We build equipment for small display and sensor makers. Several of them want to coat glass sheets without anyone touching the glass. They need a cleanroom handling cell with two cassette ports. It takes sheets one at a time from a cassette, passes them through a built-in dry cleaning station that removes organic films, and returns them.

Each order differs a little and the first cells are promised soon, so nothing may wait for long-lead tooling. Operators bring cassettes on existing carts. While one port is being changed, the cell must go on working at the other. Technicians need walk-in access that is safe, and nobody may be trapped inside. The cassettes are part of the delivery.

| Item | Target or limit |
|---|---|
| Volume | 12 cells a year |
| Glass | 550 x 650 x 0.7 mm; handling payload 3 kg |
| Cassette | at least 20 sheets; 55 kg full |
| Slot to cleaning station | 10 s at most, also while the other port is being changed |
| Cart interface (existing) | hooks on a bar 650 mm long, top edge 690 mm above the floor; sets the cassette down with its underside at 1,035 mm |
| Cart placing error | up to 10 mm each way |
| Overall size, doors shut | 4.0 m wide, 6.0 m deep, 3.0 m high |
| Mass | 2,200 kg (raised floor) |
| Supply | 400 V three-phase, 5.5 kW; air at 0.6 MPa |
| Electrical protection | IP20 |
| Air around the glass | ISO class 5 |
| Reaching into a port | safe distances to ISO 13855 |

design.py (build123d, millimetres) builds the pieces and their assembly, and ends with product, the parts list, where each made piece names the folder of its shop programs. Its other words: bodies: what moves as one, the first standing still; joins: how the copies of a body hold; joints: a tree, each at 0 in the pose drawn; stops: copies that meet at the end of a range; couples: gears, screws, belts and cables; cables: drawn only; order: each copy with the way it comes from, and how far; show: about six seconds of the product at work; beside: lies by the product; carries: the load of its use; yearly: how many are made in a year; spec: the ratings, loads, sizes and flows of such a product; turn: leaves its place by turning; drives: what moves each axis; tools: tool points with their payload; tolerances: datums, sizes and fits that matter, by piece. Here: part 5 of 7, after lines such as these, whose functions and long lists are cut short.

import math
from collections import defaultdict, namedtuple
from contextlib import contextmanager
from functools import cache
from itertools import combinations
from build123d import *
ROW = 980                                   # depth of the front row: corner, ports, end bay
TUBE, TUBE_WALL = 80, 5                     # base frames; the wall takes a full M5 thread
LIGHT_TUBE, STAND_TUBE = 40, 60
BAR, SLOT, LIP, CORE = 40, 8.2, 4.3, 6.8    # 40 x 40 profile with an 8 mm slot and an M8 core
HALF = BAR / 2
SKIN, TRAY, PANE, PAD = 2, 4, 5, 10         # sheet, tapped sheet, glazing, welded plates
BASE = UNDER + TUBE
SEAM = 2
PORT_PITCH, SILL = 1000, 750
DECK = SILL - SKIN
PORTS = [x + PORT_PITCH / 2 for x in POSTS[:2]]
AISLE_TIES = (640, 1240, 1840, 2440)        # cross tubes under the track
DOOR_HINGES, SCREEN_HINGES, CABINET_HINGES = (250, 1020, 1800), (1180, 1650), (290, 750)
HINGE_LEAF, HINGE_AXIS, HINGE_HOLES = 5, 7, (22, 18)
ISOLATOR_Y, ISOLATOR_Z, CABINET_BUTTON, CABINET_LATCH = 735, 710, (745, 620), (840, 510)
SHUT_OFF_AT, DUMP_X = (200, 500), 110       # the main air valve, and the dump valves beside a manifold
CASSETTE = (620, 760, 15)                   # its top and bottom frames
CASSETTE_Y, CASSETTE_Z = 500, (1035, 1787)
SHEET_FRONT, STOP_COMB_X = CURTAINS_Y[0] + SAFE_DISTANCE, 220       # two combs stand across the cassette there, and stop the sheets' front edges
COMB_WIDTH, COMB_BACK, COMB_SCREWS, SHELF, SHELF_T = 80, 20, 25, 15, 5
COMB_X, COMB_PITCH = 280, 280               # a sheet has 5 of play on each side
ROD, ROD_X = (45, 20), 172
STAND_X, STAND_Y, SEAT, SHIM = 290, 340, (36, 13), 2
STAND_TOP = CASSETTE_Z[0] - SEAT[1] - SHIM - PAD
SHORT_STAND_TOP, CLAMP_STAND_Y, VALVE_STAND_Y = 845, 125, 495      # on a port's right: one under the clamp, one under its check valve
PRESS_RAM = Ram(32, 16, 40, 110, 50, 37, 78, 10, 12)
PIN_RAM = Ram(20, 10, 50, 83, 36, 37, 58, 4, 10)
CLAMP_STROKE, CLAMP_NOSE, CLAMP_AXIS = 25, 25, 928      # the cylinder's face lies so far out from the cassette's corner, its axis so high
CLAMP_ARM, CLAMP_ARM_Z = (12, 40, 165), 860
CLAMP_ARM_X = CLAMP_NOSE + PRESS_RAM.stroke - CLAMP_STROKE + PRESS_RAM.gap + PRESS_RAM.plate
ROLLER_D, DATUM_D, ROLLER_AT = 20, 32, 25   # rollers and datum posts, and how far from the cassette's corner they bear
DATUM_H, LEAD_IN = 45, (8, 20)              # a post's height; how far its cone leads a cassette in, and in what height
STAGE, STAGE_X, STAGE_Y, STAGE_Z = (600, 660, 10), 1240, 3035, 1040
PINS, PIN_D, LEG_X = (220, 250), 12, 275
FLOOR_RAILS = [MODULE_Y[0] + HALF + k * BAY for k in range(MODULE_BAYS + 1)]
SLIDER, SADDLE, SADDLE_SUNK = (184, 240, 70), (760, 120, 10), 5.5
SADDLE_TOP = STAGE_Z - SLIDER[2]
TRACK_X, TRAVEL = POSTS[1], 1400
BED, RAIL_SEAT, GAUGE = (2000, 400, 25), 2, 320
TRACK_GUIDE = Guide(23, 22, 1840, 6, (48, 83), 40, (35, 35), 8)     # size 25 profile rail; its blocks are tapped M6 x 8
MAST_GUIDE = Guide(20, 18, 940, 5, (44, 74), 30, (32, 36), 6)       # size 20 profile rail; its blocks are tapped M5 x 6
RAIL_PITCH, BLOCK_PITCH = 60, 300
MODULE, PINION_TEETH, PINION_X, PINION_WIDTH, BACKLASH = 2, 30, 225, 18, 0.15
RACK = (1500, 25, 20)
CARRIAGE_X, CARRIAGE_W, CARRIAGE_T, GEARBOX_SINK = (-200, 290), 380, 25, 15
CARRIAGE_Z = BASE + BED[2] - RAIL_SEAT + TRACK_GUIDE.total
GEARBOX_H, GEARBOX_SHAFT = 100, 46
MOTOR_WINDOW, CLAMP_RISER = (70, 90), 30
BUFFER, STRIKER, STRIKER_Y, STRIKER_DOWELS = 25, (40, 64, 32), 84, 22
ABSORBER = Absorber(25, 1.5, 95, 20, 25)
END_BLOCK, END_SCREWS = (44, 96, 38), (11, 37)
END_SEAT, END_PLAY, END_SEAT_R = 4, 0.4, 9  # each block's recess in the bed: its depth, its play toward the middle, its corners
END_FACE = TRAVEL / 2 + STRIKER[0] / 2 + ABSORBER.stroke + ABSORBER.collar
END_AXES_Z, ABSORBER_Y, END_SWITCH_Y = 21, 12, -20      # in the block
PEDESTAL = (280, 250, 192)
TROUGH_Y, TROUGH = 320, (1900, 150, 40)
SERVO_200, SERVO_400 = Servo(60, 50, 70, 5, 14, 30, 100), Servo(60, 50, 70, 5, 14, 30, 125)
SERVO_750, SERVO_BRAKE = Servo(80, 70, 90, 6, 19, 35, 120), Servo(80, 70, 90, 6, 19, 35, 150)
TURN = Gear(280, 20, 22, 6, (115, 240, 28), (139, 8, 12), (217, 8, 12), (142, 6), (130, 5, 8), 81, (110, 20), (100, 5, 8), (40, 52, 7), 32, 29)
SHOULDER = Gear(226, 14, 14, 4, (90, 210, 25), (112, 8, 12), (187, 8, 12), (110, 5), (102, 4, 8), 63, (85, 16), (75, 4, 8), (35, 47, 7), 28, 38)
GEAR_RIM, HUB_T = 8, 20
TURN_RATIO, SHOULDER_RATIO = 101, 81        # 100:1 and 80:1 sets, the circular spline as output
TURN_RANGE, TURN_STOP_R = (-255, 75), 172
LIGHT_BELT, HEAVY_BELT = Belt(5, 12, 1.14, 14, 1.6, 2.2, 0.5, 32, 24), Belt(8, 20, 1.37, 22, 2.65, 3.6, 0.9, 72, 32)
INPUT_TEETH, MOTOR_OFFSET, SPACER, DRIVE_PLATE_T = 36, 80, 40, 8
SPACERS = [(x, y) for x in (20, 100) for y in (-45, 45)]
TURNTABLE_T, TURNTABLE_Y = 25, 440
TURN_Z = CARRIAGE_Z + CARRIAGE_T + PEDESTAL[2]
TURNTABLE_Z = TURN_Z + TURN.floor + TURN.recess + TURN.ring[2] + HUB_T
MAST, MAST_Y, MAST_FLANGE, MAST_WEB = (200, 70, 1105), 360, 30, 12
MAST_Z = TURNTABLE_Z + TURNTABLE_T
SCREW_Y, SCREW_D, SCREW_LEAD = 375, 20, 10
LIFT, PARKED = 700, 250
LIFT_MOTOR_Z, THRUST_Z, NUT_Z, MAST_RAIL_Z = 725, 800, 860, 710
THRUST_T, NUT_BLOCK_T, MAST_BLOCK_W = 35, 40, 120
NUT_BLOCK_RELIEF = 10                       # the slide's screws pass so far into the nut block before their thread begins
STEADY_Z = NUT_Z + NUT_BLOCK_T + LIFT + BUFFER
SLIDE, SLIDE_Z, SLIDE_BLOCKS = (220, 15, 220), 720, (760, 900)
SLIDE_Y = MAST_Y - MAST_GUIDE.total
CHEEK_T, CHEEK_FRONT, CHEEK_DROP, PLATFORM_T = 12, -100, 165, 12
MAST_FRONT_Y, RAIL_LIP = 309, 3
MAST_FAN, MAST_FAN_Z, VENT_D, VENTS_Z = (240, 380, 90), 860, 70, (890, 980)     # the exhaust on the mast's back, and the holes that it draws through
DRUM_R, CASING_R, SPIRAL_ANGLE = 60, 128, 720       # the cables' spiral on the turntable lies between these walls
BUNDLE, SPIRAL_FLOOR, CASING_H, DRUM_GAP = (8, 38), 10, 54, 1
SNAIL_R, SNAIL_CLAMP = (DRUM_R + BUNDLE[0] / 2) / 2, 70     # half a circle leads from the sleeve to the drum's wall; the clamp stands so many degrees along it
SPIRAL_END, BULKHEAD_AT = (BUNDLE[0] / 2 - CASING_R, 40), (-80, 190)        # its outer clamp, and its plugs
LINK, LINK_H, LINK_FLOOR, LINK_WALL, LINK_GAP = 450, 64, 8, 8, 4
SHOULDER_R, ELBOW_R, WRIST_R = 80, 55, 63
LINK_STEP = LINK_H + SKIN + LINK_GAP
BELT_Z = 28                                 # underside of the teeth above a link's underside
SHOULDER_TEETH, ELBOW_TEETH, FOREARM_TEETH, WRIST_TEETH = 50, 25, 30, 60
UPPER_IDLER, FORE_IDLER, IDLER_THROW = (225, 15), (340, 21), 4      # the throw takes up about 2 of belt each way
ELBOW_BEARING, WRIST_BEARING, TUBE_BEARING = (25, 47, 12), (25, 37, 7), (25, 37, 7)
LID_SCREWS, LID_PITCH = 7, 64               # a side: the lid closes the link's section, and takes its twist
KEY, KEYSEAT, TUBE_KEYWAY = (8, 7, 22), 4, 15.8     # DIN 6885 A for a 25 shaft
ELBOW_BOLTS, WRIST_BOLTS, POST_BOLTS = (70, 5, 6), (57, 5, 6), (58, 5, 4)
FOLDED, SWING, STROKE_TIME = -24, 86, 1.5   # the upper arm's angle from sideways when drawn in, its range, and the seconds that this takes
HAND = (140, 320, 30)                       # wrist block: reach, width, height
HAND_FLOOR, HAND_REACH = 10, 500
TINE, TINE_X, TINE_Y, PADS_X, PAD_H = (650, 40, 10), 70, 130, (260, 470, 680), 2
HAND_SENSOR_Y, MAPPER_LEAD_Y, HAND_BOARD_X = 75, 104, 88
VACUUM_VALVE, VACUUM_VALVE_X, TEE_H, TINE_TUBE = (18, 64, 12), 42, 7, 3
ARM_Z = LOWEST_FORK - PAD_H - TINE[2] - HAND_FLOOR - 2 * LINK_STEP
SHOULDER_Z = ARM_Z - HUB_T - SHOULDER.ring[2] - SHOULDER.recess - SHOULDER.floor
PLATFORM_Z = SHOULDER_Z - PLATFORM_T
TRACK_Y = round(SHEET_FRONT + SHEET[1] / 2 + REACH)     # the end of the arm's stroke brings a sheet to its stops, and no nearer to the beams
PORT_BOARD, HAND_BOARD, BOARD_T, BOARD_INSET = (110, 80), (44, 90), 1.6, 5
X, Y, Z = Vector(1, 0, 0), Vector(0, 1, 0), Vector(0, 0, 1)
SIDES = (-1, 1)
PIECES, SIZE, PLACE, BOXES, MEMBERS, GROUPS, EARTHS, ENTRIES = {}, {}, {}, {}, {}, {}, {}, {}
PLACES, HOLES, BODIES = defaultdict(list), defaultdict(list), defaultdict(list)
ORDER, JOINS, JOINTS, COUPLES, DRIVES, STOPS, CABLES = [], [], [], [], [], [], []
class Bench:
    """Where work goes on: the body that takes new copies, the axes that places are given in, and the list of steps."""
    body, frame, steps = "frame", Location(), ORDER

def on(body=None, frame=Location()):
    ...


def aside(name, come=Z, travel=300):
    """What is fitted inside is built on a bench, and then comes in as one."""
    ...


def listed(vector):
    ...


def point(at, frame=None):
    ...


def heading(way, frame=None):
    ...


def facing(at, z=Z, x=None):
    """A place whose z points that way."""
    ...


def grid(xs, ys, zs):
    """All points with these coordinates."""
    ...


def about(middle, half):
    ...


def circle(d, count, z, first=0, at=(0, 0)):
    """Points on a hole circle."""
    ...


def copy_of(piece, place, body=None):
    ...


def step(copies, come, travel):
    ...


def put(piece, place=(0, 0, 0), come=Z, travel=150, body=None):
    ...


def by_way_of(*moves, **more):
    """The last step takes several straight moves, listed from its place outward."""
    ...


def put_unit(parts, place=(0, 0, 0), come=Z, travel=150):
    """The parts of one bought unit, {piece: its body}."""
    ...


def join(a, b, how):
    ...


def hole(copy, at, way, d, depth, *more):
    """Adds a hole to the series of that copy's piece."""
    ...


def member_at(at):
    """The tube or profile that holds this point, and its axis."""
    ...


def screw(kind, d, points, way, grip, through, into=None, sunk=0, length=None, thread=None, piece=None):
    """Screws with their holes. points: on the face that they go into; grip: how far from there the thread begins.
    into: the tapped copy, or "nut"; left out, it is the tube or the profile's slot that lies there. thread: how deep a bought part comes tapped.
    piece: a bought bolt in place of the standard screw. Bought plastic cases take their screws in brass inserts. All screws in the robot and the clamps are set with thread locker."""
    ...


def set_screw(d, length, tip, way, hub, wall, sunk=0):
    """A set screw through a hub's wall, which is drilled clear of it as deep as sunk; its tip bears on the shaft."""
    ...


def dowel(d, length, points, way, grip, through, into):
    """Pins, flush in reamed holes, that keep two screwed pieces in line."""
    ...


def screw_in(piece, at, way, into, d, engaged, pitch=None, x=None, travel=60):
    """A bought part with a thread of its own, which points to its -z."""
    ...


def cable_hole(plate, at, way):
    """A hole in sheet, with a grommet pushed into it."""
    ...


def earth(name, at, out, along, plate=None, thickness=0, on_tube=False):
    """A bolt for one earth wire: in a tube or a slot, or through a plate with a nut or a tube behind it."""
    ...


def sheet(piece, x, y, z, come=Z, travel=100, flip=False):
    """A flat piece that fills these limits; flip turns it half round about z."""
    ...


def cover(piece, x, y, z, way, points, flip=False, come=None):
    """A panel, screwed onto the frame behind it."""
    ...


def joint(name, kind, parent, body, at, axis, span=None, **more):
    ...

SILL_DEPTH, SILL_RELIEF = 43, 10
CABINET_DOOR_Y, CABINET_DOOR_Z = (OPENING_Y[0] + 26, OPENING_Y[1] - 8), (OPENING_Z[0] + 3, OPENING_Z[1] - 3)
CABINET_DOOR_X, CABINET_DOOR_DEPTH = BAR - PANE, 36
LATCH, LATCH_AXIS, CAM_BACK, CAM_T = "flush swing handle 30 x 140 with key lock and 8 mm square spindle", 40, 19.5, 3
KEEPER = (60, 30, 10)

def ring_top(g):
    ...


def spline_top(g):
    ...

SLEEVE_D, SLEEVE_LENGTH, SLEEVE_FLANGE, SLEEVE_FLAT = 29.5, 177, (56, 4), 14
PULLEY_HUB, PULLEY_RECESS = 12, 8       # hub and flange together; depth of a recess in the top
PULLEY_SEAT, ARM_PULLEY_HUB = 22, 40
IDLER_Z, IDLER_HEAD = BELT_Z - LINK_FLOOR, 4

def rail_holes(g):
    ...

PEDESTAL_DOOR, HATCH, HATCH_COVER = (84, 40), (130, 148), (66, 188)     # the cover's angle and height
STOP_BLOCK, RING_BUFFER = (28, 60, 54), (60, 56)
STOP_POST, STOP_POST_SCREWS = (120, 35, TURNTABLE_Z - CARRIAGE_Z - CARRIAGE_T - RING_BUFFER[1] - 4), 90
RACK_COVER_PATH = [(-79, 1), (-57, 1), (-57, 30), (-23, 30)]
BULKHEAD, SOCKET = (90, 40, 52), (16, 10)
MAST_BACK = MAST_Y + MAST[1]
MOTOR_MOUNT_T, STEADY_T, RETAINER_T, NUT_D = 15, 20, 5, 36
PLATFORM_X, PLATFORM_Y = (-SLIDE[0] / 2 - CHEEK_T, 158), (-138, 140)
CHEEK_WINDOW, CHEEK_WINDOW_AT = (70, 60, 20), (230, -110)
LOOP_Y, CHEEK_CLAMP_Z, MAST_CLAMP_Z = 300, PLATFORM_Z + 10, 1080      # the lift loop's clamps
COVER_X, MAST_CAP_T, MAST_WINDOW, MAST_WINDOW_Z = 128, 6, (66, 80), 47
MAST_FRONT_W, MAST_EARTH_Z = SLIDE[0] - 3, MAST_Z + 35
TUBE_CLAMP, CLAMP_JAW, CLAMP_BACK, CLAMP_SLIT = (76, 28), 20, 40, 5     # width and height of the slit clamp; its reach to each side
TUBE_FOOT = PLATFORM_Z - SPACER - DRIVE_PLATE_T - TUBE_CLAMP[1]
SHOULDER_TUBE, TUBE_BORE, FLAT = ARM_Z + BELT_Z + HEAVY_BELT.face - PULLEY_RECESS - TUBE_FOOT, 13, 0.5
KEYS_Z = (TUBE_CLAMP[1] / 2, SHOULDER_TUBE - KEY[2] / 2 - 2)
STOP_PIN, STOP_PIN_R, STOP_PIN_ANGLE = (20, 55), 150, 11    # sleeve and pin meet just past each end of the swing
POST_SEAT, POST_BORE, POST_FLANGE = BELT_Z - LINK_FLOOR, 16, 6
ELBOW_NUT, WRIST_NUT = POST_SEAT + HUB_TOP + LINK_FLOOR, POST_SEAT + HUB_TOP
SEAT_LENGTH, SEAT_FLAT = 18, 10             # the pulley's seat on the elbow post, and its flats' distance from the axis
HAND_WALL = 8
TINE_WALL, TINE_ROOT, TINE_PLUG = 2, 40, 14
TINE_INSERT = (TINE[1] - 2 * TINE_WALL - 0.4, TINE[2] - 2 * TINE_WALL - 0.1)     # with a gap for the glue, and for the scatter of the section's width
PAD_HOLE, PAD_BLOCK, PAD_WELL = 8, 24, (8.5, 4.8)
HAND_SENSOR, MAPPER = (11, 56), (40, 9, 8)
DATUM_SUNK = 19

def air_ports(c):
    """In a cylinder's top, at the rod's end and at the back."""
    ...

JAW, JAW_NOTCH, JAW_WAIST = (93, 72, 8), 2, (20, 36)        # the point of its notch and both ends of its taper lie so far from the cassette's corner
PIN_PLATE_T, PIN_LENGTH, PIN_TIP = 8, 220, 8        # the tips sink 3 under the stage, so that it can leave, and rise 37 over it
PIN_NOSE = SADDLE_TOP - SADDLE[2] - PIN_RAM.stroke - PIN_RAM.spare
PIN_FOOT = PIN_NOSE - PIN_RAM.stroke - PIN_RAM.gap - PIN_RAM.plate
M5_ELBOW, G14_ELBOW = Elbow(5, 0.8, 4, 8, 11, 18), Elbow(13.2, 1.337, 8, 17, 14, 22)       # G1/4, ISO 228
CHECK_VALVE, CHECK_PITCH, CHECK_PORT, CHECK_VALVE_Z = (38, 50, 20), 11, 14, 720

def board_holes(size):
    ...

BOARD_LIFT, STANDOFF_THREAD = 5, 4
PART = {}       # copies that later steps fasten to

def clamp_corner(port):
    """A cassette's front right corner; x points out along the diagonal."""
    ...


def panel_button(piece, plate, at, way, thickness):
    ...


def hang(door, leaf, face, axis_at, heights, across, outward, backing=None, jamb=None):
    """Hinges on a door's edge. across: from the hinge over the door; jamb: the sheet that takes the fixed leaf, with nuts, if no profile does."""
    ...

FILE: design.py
def cabinet_door():
    axis, face = (CABINET_DOOR_X - HINGE_AXIS, CABINET_DOOR_Y[0] - SEAM), CABINET_DOOR_X
    catch = put("Door catch", (x := face + CABINET_DOOR_DEPTH + 17, 820, BASE + SKIN), -X + Z, 60)
    screw("Button", 5, grid(x, about(820, 22), BASE + SKIN + 15), -Z, 15 + SKIN, [catch, "Cabinet floor-1"], "nut", 5)
    latch_y, latch_z = CABINET_LATCH
    spindle_at = Vector(face, latch_y, latch_z + LATCH_AXIS)
    keeper = put("Latch keeper", facing((BAR + TRAY, ROW - BAR - HALF, spindle_at.Z), X, Z), X, 40)
    screw("Button", 5, grid(BAR + TRAY + KEEPER[2], ROW - BAR - HALF, about(spindle_at.Z, 20)), -X, TRAY + KEEPER[2], [keeper, "Doorway frame-1"], sunk=4)
    with on("cabinet door"), aside("cabinet door", -X):
        door = put("Cabinet door", facing((face, CABINET_DOOR_Y[1], 0), X, Z), -X)
        handle = put("Isolator handle", facing((face, ISOLATOR_Y, ISOLATOR_Z), -X), -X)
        latch, spindle = put_unit({"Flush latch": None, "Latch spindle": "cabinet latch"}, facing((face, latch_y, latch_z), -X, -Y), -X)
        for fitting, y, z, pitch in ((handle, ISOLATOR_Y, ISOLATOR_Z, 38), (latch, latch_y, latch_z, 58)):
            screw("Button", 4, grid(face + SKIN, y, about(z, pitch)), -X, SKIN, [door], fitting, length=10)
        for at in ((face, ISOLATOR_Y, ISOLATOR_Z), spindle_at):
            hole(door, at, X, 14, SKIN)
        panel_button("Red button", door, Vector(face, *CABINET_BUTTON), X, SKIN)
        earth("cabinet door", (face + SKIN, CABINET_DOOR_Y[0] + 14, CABINET_DOOR_Z[1] - 40), X, Y, door, SKIN)
    hang("cabinet door", lambda z: door, SKIN, axis, CABINET_HINGES, Y, -X, "nut", "Doorway frame-1")
    with on("cabinet latch"):
        put("Latch cam", facing(spindle_at + X * CAM_BACK, X), X, 20)
        screw("Button", 5, [spindle_at + X * (CAM_BACK + CAM_T)], -X, 0.1, [], spindle)
    joint("cabinet door", "hinge", "frame", "cabinet door", (*axis, 0), Z, (0, DOOR_OPENS["cabinet door"]), after={"cabinet latch": 90})
    joint("cabinet latch", "hinge", "cabinet door", "cabinet latch", spindle_at, -X, (0, 90), holds_by=[latch, spindle])
    STOPS.append({"joint": "cabinet door", "at": 0, "between": [door, catch]})


DOOR_OPENS = {"near door": 162, "far door": 115, "screen door": 170, "cabinet door": 135,
              "lower front door": 158, "upper front door": 158, "lower rear door": 175, "upper rear door": 165}

# ---------------------------------------------------------------- assembly: robot
TRACK = Pos(TRACK_X, TRACK_Y)
COLUMN = TRACK * Rot(0, 0, -90)             # x points to the ports
BRACKET = COLUMN * Pos(0, 0, PARKED)
UPPER = BRACKET * Pos(0, 0, ARM_Z) * Rot(0, 0, FOLDED - 90)
FORE = UPPER * Pos(LINK, 0, LINK_STEP) * Rot(0, 0, 180 - 2 * FOLDED)
WRIST = FORE * Pos(LINK, 0, LINK_STEP) * Rot(0, 0, FOLDED - 90)


def bearing(kind, place, inner_body, outer_body, shaft=None, come=Z, travel=100):
    """Both rings. The inner one sits k5 on its shaft, or h5 on a post where a nut preloads it; both are drawn at size"""
    rings = put_unit({f"{kind} bearing inner": inner_body, f"{kind} bearing outer": outer_body}, place, come, travel)
    if shaft:
        join(rings[0], shaft, "press")
    return rings


def mount_servo(axis, s, place, into):
    """Screws a motor to a flange, or with nuts to a slotted plate; its rotor is a body of its own."""
    with on(frame=place):
        case, rotor = put_unit({f"{axis} motor": None, f"{axis} rotor": f"{axis.lower()} rotor"}, come=-Z, travel=60)
        screw("Cap", s.screw, circle(s.circle, 4, -8, 45), Z, 8 + DRIVE_PLATE_T * (into == "nut"), [case], into)
        joint(f"{axis.lower()} rotor", "hinge", Bench.body, f"{axis.lower()} rotor", (0, 0, 0), Z)
    return case, rotor


def drive(name, by, rated, peak, speed, **more):
    DRIVES.append({"joint": name, "by": list(by), "rated": rated, "peak": peak, "speed": speed, **more})


def couple(follows, leader, between, **more):
    COUPLES.append({"follows": follows, "drive": leader, "between": between, **more})


def bolts(pattern, z, first=0):
    return pattern[1], circle(pattern[0], pattern[2], z, first)


def geared_joint(axis, g, servo, ratio, output, base=None):
    """A hollow strain wave joint, in its housing's axes. base: the plate under the housing, if there is one.
    The input bearings are pressed onto the shaft on the bench; their outer rings slide in H7 seats, the upper one against a spring."""
    name, fixed, top = axis.lower(), Bench.body, ring_top(g)
    fast, kind, face = f"{name} input", f"{axis} input", 26 - g.stub
    housing = put(f"{axis} housing")
    with aside(f"{name} gear set", travel=120):
        flex, spline, wave = put_unit({f"{axis} flexspline": fixed, f"{axis} circular spline": output, f"{axis} wave generator": fast})
        bearing(kind, (0, 0, g.floor - g.bearing[2]), fast, fixed, wave, -Z)
        bearing(kind, (0, 0, spline_top(g) + 3), fast, output, wave)
    screw("Cap", *bolts(g.flex, g.floor + g.flange[1], 22.5), -Z, g.flange[1], [flex], housing)
    inner, outer = put_unit({f"{axis} ring inner": output, f"{axis} ring outer": fixed})
    screw("Cap", *bolts(g.outer, top, 180 / g.outer[2]), -Z, top if base else g.ring[2], [outer, housing] if base else [outer], base or housing, g.outer[1] + 1, base and 55)
    with on(output):
        put(f"{axis} wave spring", (0, 0, spline_top(g) + 3 + g.bearing[2]), travel=30)
        hub = put(f"{axis} hub", (0, 0, top))
        screw("Cap", *bolts(g.spline, top + HUB_T, 22.5), -Z, HUB_T + g.boss, [hub], spline, g.spline[1] + 1)
    with on(fast):
        wheel = put(f"{axis} input pulley", facing((0, 0, face - 1.5), -Z), -Z)
        set_screw(5, 8, (g.bearing[0] / 2 - FLAT, 0, face - 6.5), -X, wheel, 8 + FLAT)
    band = put("Motor belt", (0, 0, face - 26), -Z)
    spacers = [copy_of("Drive spacer", (x, y, face - SPACER)) for x, y in SPACERS]
    step(spacers, -Z, 60)
    under = face - SPACER - DRIVE_PLATE_T
    with aside(f"{name} motor", -Z):
        plate = put("Drive plate", (0, 0, under))
        motor = mount_servo(axis, servo, Pos(MOTOR_OFFSET, 0, under) * Rot(0, 0, 90), "nut")
        with on(f"{name} rotor"):
            pinion = put("Motor pulley", Pos(MOTOR_OFFSET, 0, face - SPACER + 1.5) * Rot(0, 0, 90))
            set_screw(5, 8, (MOTOR_OFFSET, servo.shaft / 2 - 1, face - SPACER + 6.5), -Y, pinion, 9)
            set_screw(5, 8, (MOTOR_OFFSET + servo.shaft / 2 - 0.01, 0, face - SPACER + 6.5), -X, pinion, 8.01)
    screw("Cap", 5, [(x, y, under) for x, y in SPACERS], Z, SPACER + DRIVE_PLATE_T, [plate], base or housing, length=55)
    joint(fast, "hinge", fixed, fast, (0, 0, 0), Z)
    couple(fast, name, [wave, spline], ratio=ratio, unit=True)
    couple(f"{name} rotor", fast, [pinion, wheel], belt=band)
    return housing, hub, inner, plate, motor, under


def lay_rail(piece, g, place, into):
    with on(frame=place):
        rail = put(piece)
        screw("Cap", g.screw, grid(rail_holes(g), 0, g.height), -Z, g.height, [rail], into, g.screw + 3)
    return rail


def end_stop(block_copy, at, way, across, thickness):
    """A buffer and a limit switch side by side in a block's face."""
    return screw_in("Buffer", Vector(at) + across, -way, block_copy, 8, 12, travel=20), screw_in("Limit switch", Vector(at) - across, -way, block_copy, 12, thickness, 1, travel=30)


def travel_stop(name, bed):
    """In the end block's axes; x points away from the carriage. Switch and absorber are tightened on the bench, where a spanner has room."""
    length, _, height = END_BLOCK
    with aside(name, travel=100):
        stop = put("End block")
        hole(stop, (length / 2, END_SWITCH_Y, END_AXES_Z), -X, 12, length + 1, 1)
        put("Limit switch", facing((-length / 2, END_SWITCH_Y, END_AXES_Z), -X), -X, 30)
        absorber = screw_in("Shock absorber", (-length / 2, ABSORBER_Y, END_AXES_Z), X, stop, ABSORBER.thread, length, ABSORBER.pitch, travel=ABSORBER.body + 10)
    screw("Cap", 8, grid(*(about(0, half) for half in END_SCREWS), height), -Z, height, [stop], bed, 11)
    return absorber


def build_track():
    top, seat = BASE + BED[2], BASE + BED[2] - RAIL_SEAT
    bed = put("Track bed", (0, 0, BASE))
    for x in AISLE_TIES:
        for y in (-110, 15, 130):
            screw("Cap", 8, [(x - TRACK_X, y, top)], -Z, BED[2], [bed], member_at(point((x - TRACK_X, y, BASE - 1)))[0], 9)
        for y in (-85, 100):        # jack screws: the bed is levelled on them, and shimmed
            set_screw(10, 20, (x - TRACK_X, y, BASE), -Z, bed, BED[2])
    blocks = []
    for side in SIDES:
        lay_rail("Track rail", TRACK_GUIDE, Pos(0, side * GAUGE / 2, seat), bed)
        blocks += [put("Track block", (end * BLOCK_PITCH / 2, side * GAUGE / 2, seat), X * end, 900, "carriage") for end in SIDES]
    rack = put("Rack", (PINION_X, -MODULE * PINION_TEETH / 2, top))
    screw("Cap", 6, grid([PINION_X - 700 + 200 * k for k in range(8)], -MODULE * PINION_TEETH / 2 - 14, top + RACK[2]), -Z, RACK[2], [rack], bed)
    dowel(6, 35, grid(about(PINION_X, 600), -MODULE * PINION_TEETH / 2 - 14, top + RACK[2]), -Z, RACK[2], rack, bed)
    for side in SIDES:
        with on(frame=Rot(0, 0, 90 * side)):
            guard = put("Track guard", (BED[1] / 2 + 3, -TROUGH[0] / 2, BASE))
        for x in AISLE_TIES:
            at = Vector(x - TRACK_X, side * (BED[1] / 2 + 25), BASE + SKIN)
            screw("Button", 5, [at], -Z, SKIN, [guard], member_at(point(at - Z * 3))[0])
    trough = put("Cable trough", Pos(TROUGH[0] / 2, -TROUGH_Y, BASE) * Rot(0, 0, 90))
    clamp = put("Cable clamp", (AISLE_TIES[0] - TRACK_X, -TROUGH_Y, BASE + SKIN))
    for x, grip, sunk, through in ((AISLE_TIES[0], SKIN + 16, 6, [clamp, trough]), *((x, SKIN, 0, [trough]) for x in AISLE_TIES[1:])):
        screw("Button", 5, grid(x - TRACK_X, about(-TROUGH_Y, 64), BASE + grip), -Z, grip, through, member_at(Vector(x, TRACK_Y, BASE - 1))[0], sunk)
    earth("trough", (-TROUGH[0] / 2 + 110, -TROUGH_Y - TROUGH[1] / 2 - 1, BASE + 24), -Y, -X, trough, SKIN)
    with on("carriage"):
        with aside("carriage"):
            carriage, striker, pinion = build_carriage()
        for runner in blocks:
            middle = point((0, 0, 0), TRACK.inverse() * PLACE[runner])
            screw("Cap", 6, grid(about(middle.X, TRACK_GUIDE.holes[0] / 2), about(middle.Y, TRACK_GUIDE.holes[1] / 2), CARRIAGE_Z + CARRIAGE_T), -Z, CARRIAGE_T, [carriage], runner, 7, 25, TRACK_GUIDE.thread)
    for end in SIDES:
        with on(frame=Pos(end * (END_FACE + END_BLOCK[0] / 2), STRIKER_Y, top - END_SEAT) * Rot(0, 0, 90 - 90 * end)):
            absorber = travel_stop(f"travel stop {end + 2}", bed)
        STOPS.append({"joint": "travel", "at": end * TRAVEL / 2, "between": [striker, absorber]})
    hood = put("Rack cover", Pos(PINION_X + RACK[0] / 2, 0, top) * Rot(0, 0, 90), X, RACK[0])
    screw("Button", 5, grid([PINION_X + x for x in (-720, -480, 240, 720)], RACK_COVER_PATH[0][0] + 9, top + SKIN), -Z, SKIN, [hood], bed)
    joint("travel", "slide", "frame", "carriage", (0, 0, CARRIAGE_Z), X, about(0, TRAVEL / 2))
    couple("pinion", "travel", [pinion, rack], ratio=-round(360 / (math.pi * MODULE * PINION_TEETH), 4))


def build_carriage():
    top = CARRIAGE_Z + CARRIAGE_T
    carriage = put("Carriage", (0, 0, CARRIAGE_Z))
    striker = put("Striker", (0, STRIKER_Y, CARRIAGE_Z - STRIKER[2]), -Z)
    screw("Cap", 8, grid(0, about(STRIKER_Y, 16), CARRIAGE_Z - STRIKER[2]), Z, STRIKER[2], [striker], carriage, 9)
    dowel(6, 35, grid(about(0, STRIKER_DOWELS / 2), STRIKER_Y, top), -Z, CARRIAGE_T, carriage, striker)
    with on(frame=Pos(PINION_X, 0, top - GEARBOX_SINK) * Rot(0, 0, -90)):
        case, output, sun = put_unit({"Gearbox case": None, "Gearbox output": "pinion", "Gearbox input": "travel rotor"})
        screw("Cap", 6, grid((-33, 33), (-33, 33), 10), -Z, 10, [case], carriage, length=20)      # flush with the carriage's underside, 4 over the end block
        with on("pinion"):
            pinion = put("Pinion", (0, 0, -GEARBOX_SHAFT), -Z)
            set_screw(5, 8, (0, 9.98, -GEARBOX_SHAFT + PINION_WIDTH + 8), -Y, pinion, 10.02)
        motor = mount_servo("Travel", SERVO_750, facing((0, 0, GEARBOX_H), -Z, (X + Y).normalized()), case)
        joint("pinion", "hinge", "carriage", "pinion", (0, 0, 0), Z)
    join(motor[1], sun, "clamp")
    couple("travel rotor", "pinion", [sun, output], ratio=-10, unit=True)
    drive("travel", motor, 750, 2000, 900)      # the drive limits its peak to the gearbox's 60 N m
    pedestal = put("Pedestal", (0, 0, top))
    wall = (PEDESTAL[0] + PEDESTAL[1]) / 2
    screw("Cap", 6, circle(wall, 8, CARRIAGE_Z, 22.5), Z, CARRIAGE_T, [carriage], pedestal, 10)
    dowel(6, 35, circle(wall, 2, CARRIAGE_Z, 45), Z, CARRIAGE_T, carriage, pedestal)
    post_copy = put("Stop post", (0, TURN_STOP_R, top))
    screw("Cap", 12, grid(about(0, STOP_POST_SCREWS / 2), TURN_STOP_R, CARRIAGE_Z), Z, CARRIAGE_T, [carriage], post_copy, 12.5)
    screw_in("Ring buffer", (0, TURN_STOP_R, top + STOP_POST[2]), -Z, post_copy, 12, 20)
    with aside("loop arm"):
        arm = sheet("Loop arm", (-70, 124), (-TROUGH_Y - TROUGH[1] / 2, -PEDESTAL[0] / 2 - 6), (top, top + 3))
        riser, clamp = put("Clamp riser", (112, -TROUGH_Y, top + 3)), put("Cable clamp", (112, -TROUGH_Y, top + 3 + CLAMP_RISER))
        screw("Cap", 5, grid(112, about(-TROUGH_Y, 64), top + 19 + CLAMP_RISER), -Z, 19 + CLAMP_RISER, [clamp, riser, arm], "nut", 6)
    screw("Button", 5, grid((-58, 98), -172, top + 3), -Z, 3, [arm], carriage)
    with on(frame=Pos(0, 0, TURN_Z) * Rot(0, 0, 180)):
        with aside("turn gear"):
            housing, hub, inner, plate, motor, under = geared_joint("Turn", TURN, SERVO_400, TURN_RATIO, "column")
            sleeve = put("Cable sleeve", facing((0, 0, under), -Z), -Z, 200)
            screw("Button", 4, circle(46, 2, under - SLEEVE_FLANGE[1], 90), Z, SLEEVE_FLANGE[1], [sleeve], plate)
            PART["turn"] = hub, inner
        rim = ring_top(TURN) + GEAR_RIM
        screw("Cap", 6, circle(wall, 8, rim, 22.5), -Z, rim, [housing], pedestal, rim - 25)
    hatch = put("Hatch cover", Pos(0, 0, top + (PEDESTAL[2] - HATCH_COVER[1]) / 2) * Rot(0, 0, 180), -X, 40)
    screw("Button", 4, grid(-PEDESTAL[0] / 2 - SKIN, 0, (top + 12, TURN_Z - 12)), X, SKIN, [hatch], pedestal)
    drive("turn", motor, 90, 260, 120)          # at this safe speed the column, 9 kg m2 with the arm drawn in, and its drive, 7.3 more, bring the ring buffer 36 J, and a drive that still pushes adds 30
    return carriage, striker, pinion


def house_spiral(table):
    """The spiral is clamped at both ends: on the drum, which belongs to the carriage, and on the turntable."""
    with on("carriage", Pos(0, 0, MAST_Z + DRUM_GAP)):
        drum = put("Spiral drum")
        set_screw(5, 8, (0, -SLEEVE_FLAT, SPIRAL_FLOOR / 2), Y, drum, DRUM_R - SLEEVE_FLAT, 35)
        with on(frame=Pos(-SNAIL_R, 0, SPIRAL_FLOOR) * Rot(0, 0, -SNAIL_CLAMP)):
            screw("Button", 4, grid(about(SNAIL_R, 13), 0, 3), -Z, 3, [put("Spiral clamp", (SNAIL_R, 0, 0))], drum)
    x, y = SPIRAL_END
    screw("Button", 5, grid(x, about(y, 20), MAST_Z + 3), -Z, 3, [put("Loop clamp", Pos(x, y, MAST_Z) * Rot(0, 0, 90))], table)
    wall, top = TURN.d / 2 + CASING_R, MAST_Z + CASING_H
    screw("Cap", 5, circle(wall, 4, top, 45), -Z, CASING_H, [casing := put("Spiral casing", (0, 0, MAST_Z))], table, 7)
    screw("Button", 4, circle(wall, 4, top + SKIN, 25), -Z, SKIN, [put("Spiral lid", (0, 0, top))], casing, length=16)


def build_column():
    hub, inner = PART["turn"]
    table = put("Turntable", (0, 0, TURNTABLE_Z))
    screw("Cap", *bolts(TURN.inner, MAST_Z), -Z, TURNTABLE_T + HUB_T, [table, hub], inner, 9)
    stop = put("Stop block", (0, TURN_STOP_R, TURNTABLE_Z - STOP_BLOCK[2]), X, 160)
    screw("Cap", 10, grid(0, about(TURN_STOP_R, 16), MAST_Z), -Z, TURNTABLE_T, [table], stop, 11)
    house_spiral(table)
    joint("turn", "hinge", "carriage", "column", (0, 0, TURNTABLE_Z), Z, TURN_RANGE)
    with aside("mast"):
        mast, slide = build_mast()
    flange = (MAST[0] - MAST_FLANGE) / 2
    screw("Cap", 10, grid((-flange, flange), (MAST_Y + 16, MAST_BACK - 16), TURNTABLE_Z), Z, TURNTABLE_T, [table], mast, 11)
    dowel(6, 35, grid((-flange, flange), MAST_Y + MAST[1] / 2, TURNTABLE_Z), Z, TURNTABLE_T, table, mast)
    top = MAST_Z + MAST[2]
    cap = sheet("Mast cap", about(0, COVER_X + 1), (MAST_FRONT_Y + 4, MAST_BACK + SKIN), (top, top + MAST_CAP_T))
    screw("Cap", 6, grid((-flange, flange), MAST_BACK - 22, top + MAST_CAP_T), -Z, MAST_CAP_T, [cap], mast)
    with aside("mast front", -Y, 100):
        front = put("Mast front", facing((MAST_FRONT_W / 2, 0, MAST_Z), Z, Y), -Y)
        join(put("Mast grommet", facing((0, MAST_FRONT_Y - 1, MAST_Z + MAST_WINDOW_Z), -Y), -Y, 20), front, "snap")
        earth("mast front", (60, MAST_FRONT_Y - 1, MAST_EARTH_Z), -Y, X, front, SKIN)
    screw("Button", 5, grid((-80, 80), MAST_FRONT_Y - 18, MAST_Z + SKIN), -Z, SKIN, [front], table)
    screw("Button", 5, grid((-60, 60), MAST_FRONT_Y + 25, top + MAST_CAP_T + SKIN), -Z, SKIN, [front], cap)
    bulkhead = put("Bulkhead", (*BULKHEAD_AT, MAST_Z))
    screw("Button", 5, grid(about(BULKHEAD_AT[0], BULKHEAD[0] / 2 + 7), BULKHEAD_AT[1], MAST_Z + 3), -Z, 3, [bulkhead], table)
    with on("bracket", Pos(0, 0, PARKED)):
        build_bracket(slide)
    with aside("mast cover", Y, 200):
        back, at = put("Mast cover", facing((0, 0, top - 0.5), Y, X), Y), Vector(-COVER_X - 1, MAST_BACK - 30, MAST_CLAMP_Z)
        screw("Button", 5, grid(at.X - 3, at.Y, about(at.Z, 20)), X, 3 + SKIN, [put("Loop clamp", facing(at, -X, Z), -X), back], "nut")
        for z in VENTS_Z:
            hole(back, (0, MAST_BACK, z), Y, VENT_D, SKIN)
        fan = put("Mast fan", facing((0, MAST_BACK + SKIN, MAST_FAN_Z), Y, -X), Y)
        screw("Button", 5, grid(about(0, MAST_FAN[0] / 2 - 10), MAST_BACK, about(MAST_FAN_Z, MAST_FAN[1] / 2 - 15)), Y, SKIN, [back], fan)
        earth("mast cover", (COVER_X + 1, MAST_Y + 20, MAST_EARTH_Z), X, -Y, back, SKIN)
    screw("Button", 5, grid((-flange, flange), MAST_BACK + SKIN, (MAST_Z + 80, MAST_Z + MAST[2] / 2, top - 80)), -Y, SKIN, [back], mast)

def build_mast():
    flange, moving = (MAST[0] - MAST_FLANGE) / 2, Pos(0, 0, PARKED)
    mast = put("Mast", (0, MAST_Y, MAST_Z))
    runners = []
    for side in SIDES:
        lay_rail("Mast rail", MAST_GUIDE, facing((side * flange, MAST_Y, MAST_RAIL_Z + MAST_GUIDE.length / 2), -Y, Z), mast)
        runners += [(put("Mast block", facing((side * flange, MAST_Y, z + PARKED), -Y, Z), Z, 800, "bracket"), side * flange, z) for z in SLIDE_BLOCKS]
    with on(frame=Pos(0, SCREW_Y)):
        with aside("ball screw", -Y):
            shaft, nut_copy = copy_of("Ball screw", (0, 0, THRUST_Z), "lift screw"), copy_of("Ball nut", (0, 0, NUT_Z + NUT_BLOCK_T + PARKED), "bracket")
            step([shaft, nut_copy], Z, 100)
            with on("bracket", moving):
                carrier = put("Nut block", (0, 0, NUT_Z), -Z, 450)
                screw("Cap", 5, circle(47, 4, NUT_Z + NUT_BLOCK_T + 10, 45), -Z, 10, [nut_copy], carrier)
            thrust = put("Thrust block", (0, 0, THRUST_Z), -Z)
            for z in (11, 0):
                join(bearing("Thrust", (0, 0, THRUST_Z + z), "lift screw", "column", shaft, -Z)[1], thrust, "press")
            retainer = put("Thrust retainer", (0, 0, THRUST_Z - RETAINER_T), -Z)
            screw("Cap", 4, grid((-20, 20), (-20, 20), THRUST_Z - RETAINER_T), Z, RETAINER_T, [retainer], thrust)
            put("Screw lock nut", facing((0, 0, THRUST_Z), -Z), -Z, body="lift screw")
            coupling = put("Coupling", (0, 0, LIFT_MOTOR_Z + 16), -Z, body="lift screw")
            bearing("Steady", (0, 0, STEADY_Z), "lift screw", "column", shaft)
            steady = put("Steady block", (0, 0, STEADY_Z))
            for at, stop, z, way, thickness in ((-PARKED, thrust, THRUST_Z + THRUST_T, Z, THRUST_T), (LIFT - PARKED, steady, STEADY_Z, -Z, STEADY_T)):
                STOPS.append({"joint": "lift", "at": at, "between": [carrier, end_stop(stop, (0, 0, z), way, X * 45, thickness)[0]]})
        mount = put("Motor mount", (0, 0, LIFT_MOTOR_Z), -Y)
    for piece, z in ((mount, LIFT_MOTOR_Z + MOTOR_MOUNT_T / 2), (thrust, THRUST_Z + THRUST_T / 2), (steady, STEADY_Z + STEADY_T / 2)):
        screw("Cap", 6, grid((-48, -24, 24, 48) if piece == thrust else (-48, 48), MAST_BACK, z), -Y, MAST_WEB, [mast], piece, 6.5)
    case = put_lift_motor(mount)
    for end in (shaft, case[1]):
        join(coupling, end, "clamp")
    with on("bracket", moving):
        slide = put("Slide", facing((0, SLIDE_Y, SLIDE_Z + SLIDE[2] / 2), -Y), -Y)
        face = SLIDE_Y - SLIDE[1]
        for runner, x, z in runners:
            screw("Cap", 5, grid(about(x, MAST_GUIDE.holes[0] / 2), face, about(z, MAST_GUIDE.holes[1] / 2)), Y, SLIDE[1], [slide], runner, 8, 12, MAST_GUIDE.thread)
        screw("Cap", 8, grid((-48, -30, 30, 48), face, NUT_Z + NUT_BLOCK_T / 2), Y, SLIDE[1] + NUT_BLOCK_RELIEF, [slide, carrier], carrier, 9)
    joint("lift", "slide", "column", "bracket", (0, SCREW_Y, NUT_Z + PARKED), Z, (-PARKED, LIFT - PARKED))
    joint("lift screw", "hinge", "column", "lift screw", (0, SCREW_Y, THRUST_Z), Z)
    couple("lift screw", "lift", [shaft, nut_copy], ratio=-360 / SCREW_LEAD, unit=True)
    drive("lift", case, 1300, 3900, 400, brake=True)
    return mast, slide


def put_lift_motor(mount):
    """Its rotor turns with the ball screw."""
    with on(frame=Pos(0, SCREW_Y, LIFT_MOTOR_Z) * Rot(0, 0, -90)):
        parts = put_unit({"Lift motor": None, "Lift rotor": "lift screw"}, come=-Z, travel=250)
        screw("Cap", SERVO_BRAKE.screw, circle(SERVO_BRAKE.circle, 4, -8, 45), Z, 8, parts[:1], mount)
    return parts


def build_bracket(slide):
    cheeks = []
    for side in SIDES:
        cheeks.append(put("Cheek", facing((side * (SLIDE[0] + CHEEK_T) / 2 - CHEEK_T / 2, 0, PLATFORM_Z), X, Y), X * side))
        row = side * (SLIDE[0] / 2 + CHEEK_T), SLIDE_Y - SLIDE[1] / 2 - 0.5
        screw("Button", 6, grid(*row, [SLIDE_Z + z for z in (12, 85, 135, 208)]), -X * side, CHEEK_T, cheeks[-1:], slide)
        dowel(6, 35, grid(*row, SLIDE_BLOCKS), -X * side, CHEEK_T, cheeks[-1], slide)      # they keep the fork level when the lift brakes
    with aside("shoulder gear"):
        platform = put("Platform", (0, 0, PLATFORM_Z))
        with on(frame=Pos(0, 0, SHOULDER_Z) * Rot(0, 0, 90)):
            _, hub, inner, plate, motor, _ = geared_joint("Shoulder", SHOULDER, SERVO_200, SHOULDER_RATIO, "upper arm", platform)
        rings = bearing("Thin", (0, 0, ARM_Z + 3 - TUBE_BEARING[2]), "bracket", "upper arm")
        join(rings[1], hub, "press")
        for angle in (FOLDED - 90 - STOP_PIN_ANGLE, FOLDED - 90 + SWING + STOP_PIN_ANGLE):
            at = (X * STOP_PIN_R).rotate(Axis.Z, angle) + Z * SHOULDER_Z
            screw("Cap", 10, [at - Z * PLATFORM_T], Z, PLATFORM_T, [platform], put("Stop pin", at, travel=60))
        PART["shoulder"], PART["tube"] = (hub, inner), (plate, rings[0])
    for side, cheek in zip(SIDES, cheeks):
        screw("Cap", 6, grid(side * (SLIDE[0] + CHEEK_T) / 2, (-80, 50, 110), SHOULDER_Z), -Z, PLATFORM_T, [platform], cheek)
    face = -SLIDE[0] / 2 - CHEEK_T
    join(put("Cheek grommet", facing((face, CHEEK_WINDOW_AT[0], PLATFORM_Z + CHEEK_WINDOW_AT[1]), -X), -X, 30), cheeks[0], "snap")
    screw("Button", 5, grid(face - 3, LOOP_Y, about(CHEEK_CLAMP_Z, 20)), X, 3, [put("Loop clamp", facing((face, LOOP_Y, CHEEK_CLAMP_Z), -X, Z), -X)], cheeks[0])
    hood = put("Bracket hood", facing((SLIDE[0] / 2 - 1, 0, PLATFORM_Z), Z, Y), travel=190)
    screw("Button", 4, grid((-80, 80), PLATFORM_Y[1] - 11, SHOULDER_Z + SKIN), -Z, SKIN, [hood], platform)
    joint("shoulder", "hinge", "bracket", "upper arm", (0, 0, ARM_Z), Z, (0, SWING))
    drive("shoulder", motor, 35, 74, 150)
    PART["cheeks"] = cheeks


def fit_key(z):
    """In the shoulder tube, at this height above its foot."""
    join(put("Key", facing((TUBE_BEARING[0] / 2 - KEYSEAT, 0, TUBE_FOOT + z), X, Z), X, 15), "Shoulder tube-1", "press")


def close_bracket():
    """The shoulder tube is keyed, pinned and clamped, and the pan goes on. The line that the fork then runs on is taught on the turn axis."""
    plate, ring = PART["tube"]
    fit_key(KEYS_Z[0])
    clamp = put("Tube clamp", (0, 0, TUBE_FOOT), -Z, 60)
    screw("Cap", 6, grid((-15, 15), CLAMP_BACK - 10, TUBE_FOOT), Z, TUBE_CLAMP[1], [clamp], plate, length=35)
    dowel(6, 35, grid((-30, 30), CLAMP_BACK - 10, TUBE_FOOT), Z, TUBE_CLAMP[1], clamp, plate)
    screw("Cap", 6, [(-24, -CLAMP_JAW, TUBE_FOOT + TUBE_CLAMP[1] / 2)], Y, CLAMP_JAW + CLAMP_SLIT / 2, [clamp], clamp)
    join(clamp, "Shoulder tube-1", "clamp")
    join(ring, "Shoulder tube-1", "press")      # a push fit, so that the tube can be drawn out
    pan = put("Bracket pan", facing((SLIDE[0] / 2 + CHEEK_T, 0, PLATFORM_Z), Z, Y), -Z, 60)
    for side, cheek in zip(SIDES, PART["cheeks"]):
        screw("Button", 4, grid(side * (SLIDE[0] + CHEEK_T) / 2, CHEEK_FRONT - SKIN, PLATFORM_Z - 40), Y, SKIN, [pan], cheek)
        screw("Button", 4, grid(side * (SLIDE[0] + CHEEK_T) / 2, (0, 170), PLATFORM_Z - CHEEK_DROP - SKIN), Z, SKIN, [pan], cheek)


def build_link(piece, radii, idler_at, band, b, far, size, nut_z, carries):
    """A link from its floor up: post, bearings, toothed hub, belt, idler, lid, seal."""
    body, shell, kind = Bench.body, f"{piece}-1", "Elbow" if far == "Elbow" else "Thin"
    stem = put(f"{far} post", (LINK, 0, LINK_FLOOR))
    with on(frame=Pos(LINK, 0, LINK_FLOOR)):
        screw("Cap", *bolts(POST_BOLTS, POST_FLANGE, 45), -Z, POST_FLANGE, [stem], shell, length=12)
        hole(stem, (-20, 0, 12.5), X, 11, 20)
        join(put("Post bush", facing((-20, 0, 12.5), -X), -X, 20), stem, "glue")
        lower = bearing(kind, (0, 0, POST_SEAT), body, carries, stem)
    if far == "Elbow":
        loop = put(band, (0, 0, BELT_Z + 1))
    hub = put(f"{far} hub", (LINK, 0, BELT_Z), body=carries)
    if far == "Wrist":
        loop = put(band, (0, 0, BELT_Z + 1))
    upper = bearing(kind, (LINK, 0, LINK_FLOOR + nut_z - size[2]), body, carries, stem)
    for rings in (lower, upper):
        join(rings[1], hub, "press")
    put("Post lock nut", (LINK, 0, LINK_FLOOR + nut_z))
    kind, high = "Heavy idler" if b is HEAVY_BELT else "Idler", IDLER_Z + b.face + IDLER_HEAD
    idler, _ = put_unit({f"{kind} stud": None, f"{kind} roller": None}, (*idler_at, LINK_FLOOR))
    by_way_of(Y * 2.5, Z * 100)
    screw("Cap", 6, [(idler_at[0] + IDLER_THROW, idler_at[1], LINK_FLOOR + high)], -Z, high, [idler], shell, high - 28, 35)
    top = put(f"{piece} lid", (0, 0, LINK_H))
    near, end = (r - LINK_WALL / 2 for r in radii)
    rim = [(x, side * round(near + (end - near) * x / LINK, 1)) for x in range(0, LID_SCREWS * LID_PITCH, LID_PITCH) for side in SIDES] + [(-near, 0)]
    screw("Button", 4, [(x, y, LINK_H + SKIN) for x, y in rim], -Z, SKIN, [top], shell)
    join(put("Hub seal", (LINK, 0, LINK_H + SKIN), travel=30), top, "snap")
    joint(far.lower(), "hinge", body, carries, (LINK, 0, LINK_STEP), Z)     # its belt holds it to 172 degrees at the elbow, 86 at the wrist
    return hub, loop


def build_arm():
    """Each belt runs on a pulley that is fast to the body before its link, and so turns the next link backward."""
    hub, inner = PART["shoulder"]
    seat = (0, 0, BELT_Z - PULLEY_HUB)
    with on("upper arm", UPPER):
        with aside("upper arm"):
            shell = put("Upper arm")
            pin = put("Stop pin", facing((STOP_PIN_R, 0, 0), -Z), -Z)
            screw("Cap", 10, [(STOP_PIN_R, 0, LINK_FLOOR)], -Z, LINK_FLOOR, [shell], pin)
            join(put("Stop sleeve", (STOP_PIN_R, 0, -STOP_PIN[1]), -Z, 40), pin, "glue")
        screw("Cap", *bolts(SHOULDER.inner, LINK_FLOOR, 15), -Z, LINK_FLOOR + HUB_T, [shell, hub], inner)
    with on("bracket", BRACKET), aside("shoulder pulley", travel=240):
        stem = put("Shoulder tube", (0, 0, TUBE_FOOT))
        fit_key(KEYS_Z[1])
        join(wheel := put("Shoulder pulley", Vector(seat) + Z * ARM_Z), stem, "press")
    with on("upper arm", UPPER):
        hub, loop = build_link("Upper arm", (SHOULDER_R, ELBOW_R), UPPER_IDLER, "Upper belt", HEAVY_BELT, "Elbow", ELBOW_BEARING, ELBOW_NUT, "forearm")
        couple("elbow", "shoulder", [hub, wheel], belt=loop, ratio=-SHOULDER_TEETH / ELBOW_TEETH)
    with on("forearm", FORE):
        screw("Cap", *bolts(ELBOW_BOLTS, LINK_FLOOR, 30), -Z, LINK_FLOOR, [shell := put("Forearm")], hub)
        wheel, level = put("Forearm pulley", seat, body="upper arm"), Z * (seat[2] + 5)
        for out in (heading(way, FORE.inverse() * UPPER) for way in (X, Y)):        # onto the post's flats, through plugged holes in the link's end
            with on("upper arm"):
                set_screw(5, 8, out * SEAT_FLAT + level, -out, wheel, ARM_PULLEY_HUB / 2 - SEAT_FLAT)
            hole(shell, out * (ELBOW_R + 1) + level, -out, 6, LINK_WALL + 2)
            join(put("Hole plug", facing(out * ELBOW_R + level, out, Z), out, 20), shell, "press")
        hub, loop = build_link("Forearm", (ELBOW_R, WRIST_R), FORE_IDLER, "Forearm belt", LIGHT_BELT, "Wrist", WRIST_BEARING, WRIST_NUT, "hand")
        couple("wrist", "elbow", [hub, wheel], belt=loop, ratio=-FOREARM_TEETH / WRIST_TEETH)
    with on("hand", WRIST):
        build_hand(hub)
    with on("bracket", BRACKET):
        close_bracket()


def mount_board(piece, size, at, into):
    at = Vector(at)
    feet = [at + Vector(x, y) for x, y in board_holes(size)]
    spacers = screw(None, 3, feet, -Z, 0, [], into, length=BOARD_LIFT, piece="Board spacer")
    put(piece, at + Z * BOARD_LIFT)
    for foot, spacer in zip(feet, spacers):
        screw("Cap", 3, [foot + Z * (BOARD_LIFT + BOARD_T)], -Z, BOARD_T, [], spacer, length=5, thread=STANDOFF_THREAD)


def build_hand(hub):
    """The fork is set straight in the play of the wrist block's six screws."""
    base, top, middle, tip = put("Wrist block"), HAND_FLOOR + TINE[2], HAND_FLOOR + TINE[2] / 2, TINE_X + TINE[0]
    screw("Cap", *bolts(WRIST_BOLTS, HAND_FLOOR, 30), -Z, HAND_FLOOR, [base], hub)
    for side in SIDES:
        y, inside = side * TINE_Y, HAND_FLOOR + (TINE[2] - TINE_INSERT[1]) / 2
        with aside(f"tine {side + 2}"):
            tine = put("Tine", (TINE_X, y, HAND_FLOOR))
            root = put("Tine root", (TINE_X + TINE_ROOT / 2, y, inside), -X, 60)
            hole(root, (TINE_X + TINE_ROOT, y, HAND_FLOOR + TINE[2] / 2), -X, TINE_TUBE, TINE_ROOT - 6, 0, 0, 0, True)
            blocks = [put("Pad block", (x, y, inside), X, tip - x + PAD_BLOCK) for x in PADS_X]      # strung on their tubes, and pushed in
            hole(blocks[0], (PADS_X[0] - PAD_BLOCK / 2, y, middle), X, TINE_TUBE, PAD_BLOCK)
            end = put("Tine plug", (tip - TINE_PLUG / 2, y, inside), X, 30)
            hole(end, (tip - TINE_PLUG, y, middle), X, TINE_TUBE, TINE_PLUG / 2, 0, 0, 0, True)
            for plug in (root, *blocks, end):
                join(plug, tine, "glue")
            mapper = put("Mapping sensor", facing((tip, y, middle), X), X, 30)
            screw("Cap", 3, grid(tip + MAPPER[2], about(y, 12), middle), -X, MAPPER[2], [mapper], end, 3.5)
            for x in PADS_X:
                hole(tine, (x, y, top), -Z, PAD_HOLE, TINE_WALL + 0.5)
                PART["pad", side, x] = put("Vacuum pad", (x, y, top), travel=20)
                join(PART["pad", side, x], tine, "snap")
            screw_in("Barb elbow", (TINE_X, y, HAND_FLOOR + TINE[2] / 2), X, root, 3, 6, x=-Y * side, travel=20)
        screw("Button", 4, grid((TINE_X + 8, TINE_X + TINE_ROOT - 8), about(y, 11), top), -Z, TINE[2], [tine, root], base)
        screw_in("Hand sensor", (HAND[0], side * HAND_SENSOR_Y, middle), -X, base, 8, HAND_WALL, 1, Y)
        hole(base, (HAND[0], side * MAPPER_LEAD_Y, middle), -X, 4, HAND_WALL + 1)
    mount_board("Hand board", HAND_BOARD, (HAND_BOARD_X, 0, HAND_FLOOR), base)
    length, width, height = VACUUM_VALVE
    with aside("vacuum valve", travel=60):
        valve = put("Vacuum valve", (VACUUM_VALVE_X, 0, HAND_FLOOR))
        screw_in("Vacuum tee", (VACUUM_VALVE_X + length / 2, 0, HAND_FLOOR + height / 2), -X, valve, 5, 4, x=Z, travel=20)
    screw("Cap", 3, grid(VACUUM_VALVE_X, about(0, width / 2 - 5), HAND_FLOOR + height), -Z, height, [valve], base, 5)
    top_lid = put("Wrist lid", (0, 0, HAND[2]))
    screw("Button", 4, grid(-44, 0, HAND[2] + SKIN) + grid(100, about(0, HAND[1] / 2 - 2), HAND[2] + SKIN) + grid(HAND[0] - 4, (-40, 40), HAND[2] + SKIN), -Z, SKIN, [top_lid], base)


def lay_substrate():
    with on("hand", WRIST):
        glass = put("Substrate", (HAND_REACH, 0, HAND_FLOOR + TINE[2] + PAD_H))
    by_way_of(Z * 30, X * (PORTS[0] - TRACK_X), -Y * 2200)
    for side in SIDES:
        for x in PADS_X:
            join(glass, PART["pad", side, x], "rests")      # the vacuum also holds it down, with 90 N


def build_robot():
    with on(frame=TRACK):
        build_track()
    with on("column", COLUMN):
        build_column()
    build_arm()


# ---------------------------------------------------------------- assembly: ports, stage, controls
def build_port(k, port):
    deck, ends = (DECK, SILL), (TUBE / 2 + 20, ROW - TUBE / 2)
    tray = cover("Port tray", about(port, 150), (10, ROW - 10), (BASE, BASE + TRAY), -Z, grid(about(port, 120), (TUBE / 2, ROW - TUBE / 2), BASE + TRAY))
    valves = put("Valve manifold", (port, 420, BASE + TRAY))
    screw("Cap", 4, grid(about(port, 53), 420, BASE + TRAY + 6), -Z, 6, [valves], tray)
    for side in SIDES[:2 - k]:      # the first port's second one serves the lift pins
        dump = put("Dump valve", (port + side * DUMP_X, 420, BASE + TRAY))
        screw("Cap", 4, grid(port + side * DUMP_X, about(420, 43), BASE + TRAY + 6), -Z, 6, [dump], tray)
    mount_board("Port board", PORT_BOARD, (port, 220, BASE + TRAY), tray)
    inner = STAND_X - STAND_TUBE / 2 - 6
    plate = sheet("Port deck", about(port, inner), (SILL_DEPTH + SEAM, ROW - 10), deck, -Y, 1100)
    screw("Button", 5, grid(about(port, 200), ends, SILL), -Z, SKIN, [plate])
    for side in SIDES:
        x = [port + side * v for v in (STAND_X + STAND_TUBE / 2 + 6, (PORT_PITCH - TUBE) / 2 - 2)]
        plate = sheet("Side deck", x, (SILL_DEPTH + SEAM, ROW - 10), deck, -Y, 1100)
        screw("Button", 5, grid(sum(x) / 2, (ends[0], ROW - ends[0]), SILL), -Z, SKIN, [plate])
        for y in (130, ROW - 130):
            cable_hole(plate, (sum(x) / 2, y, SILL), -Z)
        earth(("side deck", port, side), (sum(x) / 2, ROW - 220, DECK), -Z, -Y, plate, SKIN)
        for end in SIDES:
            at = Vector(port + side * STAND_X, CASSETTE_Y + end * STAND_Y, STAND_TOP + PAD)
            shim = put("Seat shim", facing(at, Z, -X * side))
            PART["seat", port, side, end] = seat = put("Cassette seat", at + Z * SHIM)
            screw("Cap", 5, [at + Y * 11 * s + Z * (SHIM + SEAT[1]) for s in SIDES], -Z, SHIM + SEAT[1], [seat, shim], PART["cap", port, side, end], 7)
    switch = put("Seat switch", at + Y * 29)
    screw("Cap", 3, [at + Vector(x, 29, SEAT[1]) for x in (-13, 13)], -Z, SEAT[1], [switch], PART["cap", port, 1, 1], 6)
    corner = Vector(port - CASSETTE[0] / 2, CASSETTE_Y + CASSETTE[1] / 2, STAND_TOP + PAD)
    for at in (corner + Vector(ROLLER_AT, DATUM_D / 2), corner - Vector(DATUM_D / 2, ROLLER_AT)):
        put("Datum post", at, travel=60)
        screw("Cap", 6, [at + Z * DATUM_H], -Z, DATUM_H, [], PART["cap", port, -1, 1], DATUM_SUNK)
    build_clamp(name := f"clamp {k + 1}", clamp_corner(port), PART["upright", port])
    fit_check_valve(name, Pos(port + STAND_X, VALVE_STAND_Y, SHORT_STAND_TOP + PAD), PART["valve cap", port])


def fit_check_valve(name, place, into=None):
    _, length, height = CHECK_VALVE
    heads = [point(at, place) for at in grid(0, about(0, CHECK_PITCH), height)]
    screw("Button", 5, heads, heading(-Z, place), height, [put("Check valve", place, heading(Z, place), 60)], into, 10)
    PART["check valve", name] = [[point(at, place) for at in grid(x, about(0, length / 2 + CHECK_PORT), height / 2)] for x in (CHECK_PITCH, -CHECK_PITCH)]


def fit_elbow(piece, size, at, way, into, toward):
    """Gives the mouth for its tube, and a point in front of it."""
    elbow = screw_in(piece, at, way, into, size.thread, size.entry, size.pitch, toward, 20)
    return [point((size.reach + out, 0, size.height), PLACE[elbow]) for out in (0, 45)]


def fit_throttles(cylinder, c, toward):
    """A speed controller in each port; toward: the tubes' way, in the cylinder's axes."""
    with on(frame=Bench.frame.inverse() * PLACE[cylinder]):
        return [fit_elbow("Speed controller", M5_ELBOW, at, -Z, cylinder, toward) for at in air_ports(c)]


def build_clamp(name, place, upright):
    """With stroke to spare, it draws the cassette along its diagonal against the two datum posts at the rear left corner.
    Open, it leaves 17.7 of room each way, and the posts' cones add 8: a cart that aims 5 off the posts may miss by 12."""
    c, top, middle = PRESS_RAM, CLAMP_ARM_Z + CLAMP_ARM[2] + JAW[2], CLAMP_ARM_X + CLAMP_ARM[0] / 2
    out, across = round((ROLLER_D / 2 - ROLLER_AT) / math.sqrt(2), 2), round((ROLLER_D / 2 + ROLLER_AT) / math.sqrt(2), 2)
    with on(frame=place):
        unit = put_unit({"Press cylinder": None, "Press rod": name}, facing((CLAMP_NOSE, c.height / 2, CLAMP_AXIS), -Y), -Y, 80)
        screw("Cap", 6, grid((CLAMP_NOSE - 18, CLAMP_NOSE - 56), -c.height / 2, about(CLAMP_AXIS, 23.5)), Y, c.height, unit[:1], upright, 24)
        PART["throttles", name] = fit_throttles(unit[0], c, (-X).rotate(Axis.Z, 30))
        with on(name):
            arm = put("Clamp arm", (middle, 0, CLAMP_ARM_Z), X, 30)
            screw("Cap", 6, grid(CLAMP_ARM_X + CLAMP_ARM[0], (-11, 11), about(CLAMP_AXIS, 20)), -X, CLAMP_ARM[0], [arm], unit[1], length=20)
            jaw = put("Clamp jaw", (0, 0, top - JAW[2]))
            screw("Cap", 5, grid(middle, (-11, 11), top), -Z, JAW[2], [jaw], arm)
            for side in SIDES:
                put("Clamp roller", (out, side * across, top), travel=40)
                screw_in("Shoulder screw", (out, side * across, top), -Z, jaw, 5, 7.5)
        joint(name, "slide", "frame", name, (CLAMP_NOSE, 0, CLAMP_AXIS), X, (0, CLAMP_STROKE))
    drive(name, unit, 150, 180, 50)     # closing, on the rod's side of the piston; it opens with 240 N


def build_cassette(k, port):
    low, high = CASSETTE_Z
    front = CASSETTE_Y - CASSETTE[1] / 2
    with aside(f"cassette {k + 1}", -Y, 1000):
        bottom = put("Cassette frame", (port, CASSETTE_Y, low))
        combs = [(put("Side comb", facing((port + side * (COMB_X + COMB_BACK), y, low + CASSETTE[2]), -X * side, Z)), port + side * (COMB_X + COMB_BACK / 2), y)
                 for side in SIDES for y in (CASSETTE_Y - COMB_PITCH, CASSETTE_Y, CASSETTE_Y + COMB_PITCH)]
        stops = [(put("Side comb", facing((x, SHEET_FRONT - COMB_BACK, low + CASSETTE[2]), Y, Z)), x) for x in about(port, STOP_COMB_X)]
        top = put("Cassette frame", facing((port, CASSETTE_Y, high), -Z, -X))
        for frame, z, way in ((bottom, low, Z), (top, high, -Z)):
            for comb, x, y in combs:
                screw("Cap", 6, grid(x, about(y, COMB_SCREWS), z), way, CASSETTE[2], [frame], comb, 7, 25)
            for comb, x in stops:
                screw("Cap", 6, grid(about(x, COMB_SCREWS), SHEET_FRONT - COMB_BACK / 2, z), way, CASSETTE[2], [frame], comb, 7, 25)
        uprights = [(put("Stop rod", facing((x, front, low), -Y, Z), -Y), x) for x in about(port, ROD_X)]
        for frame, z in ((bottom, low + CASSETTE[2] / 2), (top, high - CASSETTE[2] / 2)):
            for upright, x in uprights:
                screw("Cap", 5, [(x, front - ROD[1], z)], Y, ROD[1], [upright], frame)
    opened = {copy: listed(heading(X * CLAMP_STROKE, clamp_corner(port))) for copy in BODIES[f"clamp {k + 1}"]}
    by_way_of(Z * 50, -Y * 1000, aside=opened)      # over the posts and the open clamp, as a cart brings it
    for side in SIDES:
        for end in SIDES:
            join(bottom, PART["seat", port, side, end], "rests")


def build_lift_pins(saddle):
    """They hang under the first saddle, and rise through the stage when it is at the front."""
    unit = put_unit({"Pin cylinder": None, "Pin rod": "lift pins"}, facing((STAGE_X, STAGE_Y + PIN_RAM.height / 2, PIN_NOSE), -Y, -Z), -Z)
    screw("Cap", 5, grid(about(STAGE_X, 17), about(STAGE_Y, 11), SADDLE_TOP), -Z, SADDLE[2], [saddle], unit[0], 6)
    PART["throttles", "lift pins"] = fit_throttles(unit[0], PIN_RAM, -Y)
    with on("lift pins"):
        spider = put("Pin plate", (STAGE_X, STAGE_Y, PIN_FOOT - PIN_PLATE_T), -Z)
        screw("Cap", 5, grid(about(STAGE_X, 15), about(STAGE_Y, 9), PIN_FOOT - PIN_PLATE_T), Z, PIN_PLATE_T, [spider], unit[1])
        for at in grid(about(STAGE_X, PINS[0]), about(STAGE_Y, PINS[1]), PIN_FOOT):
            pin = put("Lift pin", at, travel=PIN_LENGTH)
            screw("Cap", 5, [at - Z * PIN_PLATE_T], Z, PIN_PLATE_T, [spider], pin)
            screw_in("Pin tip", at + Z * PIN_LENGTH, -Z, pin, 5, 8)
    fit_check_valve("lift pins", facing((STAGE_X - LEG_X, FLOOR_RAILS[1] - HALF, CHECK_VALVE_Z), -Y))
    joint("lift pins", "slide", "frame", "lift pins", (STAGE_X, STAGE_Y, PIN_NOSE), Z, (0, PIN_RAM.stroke))
    drive("lift pins", unit, 115, 118, 50)
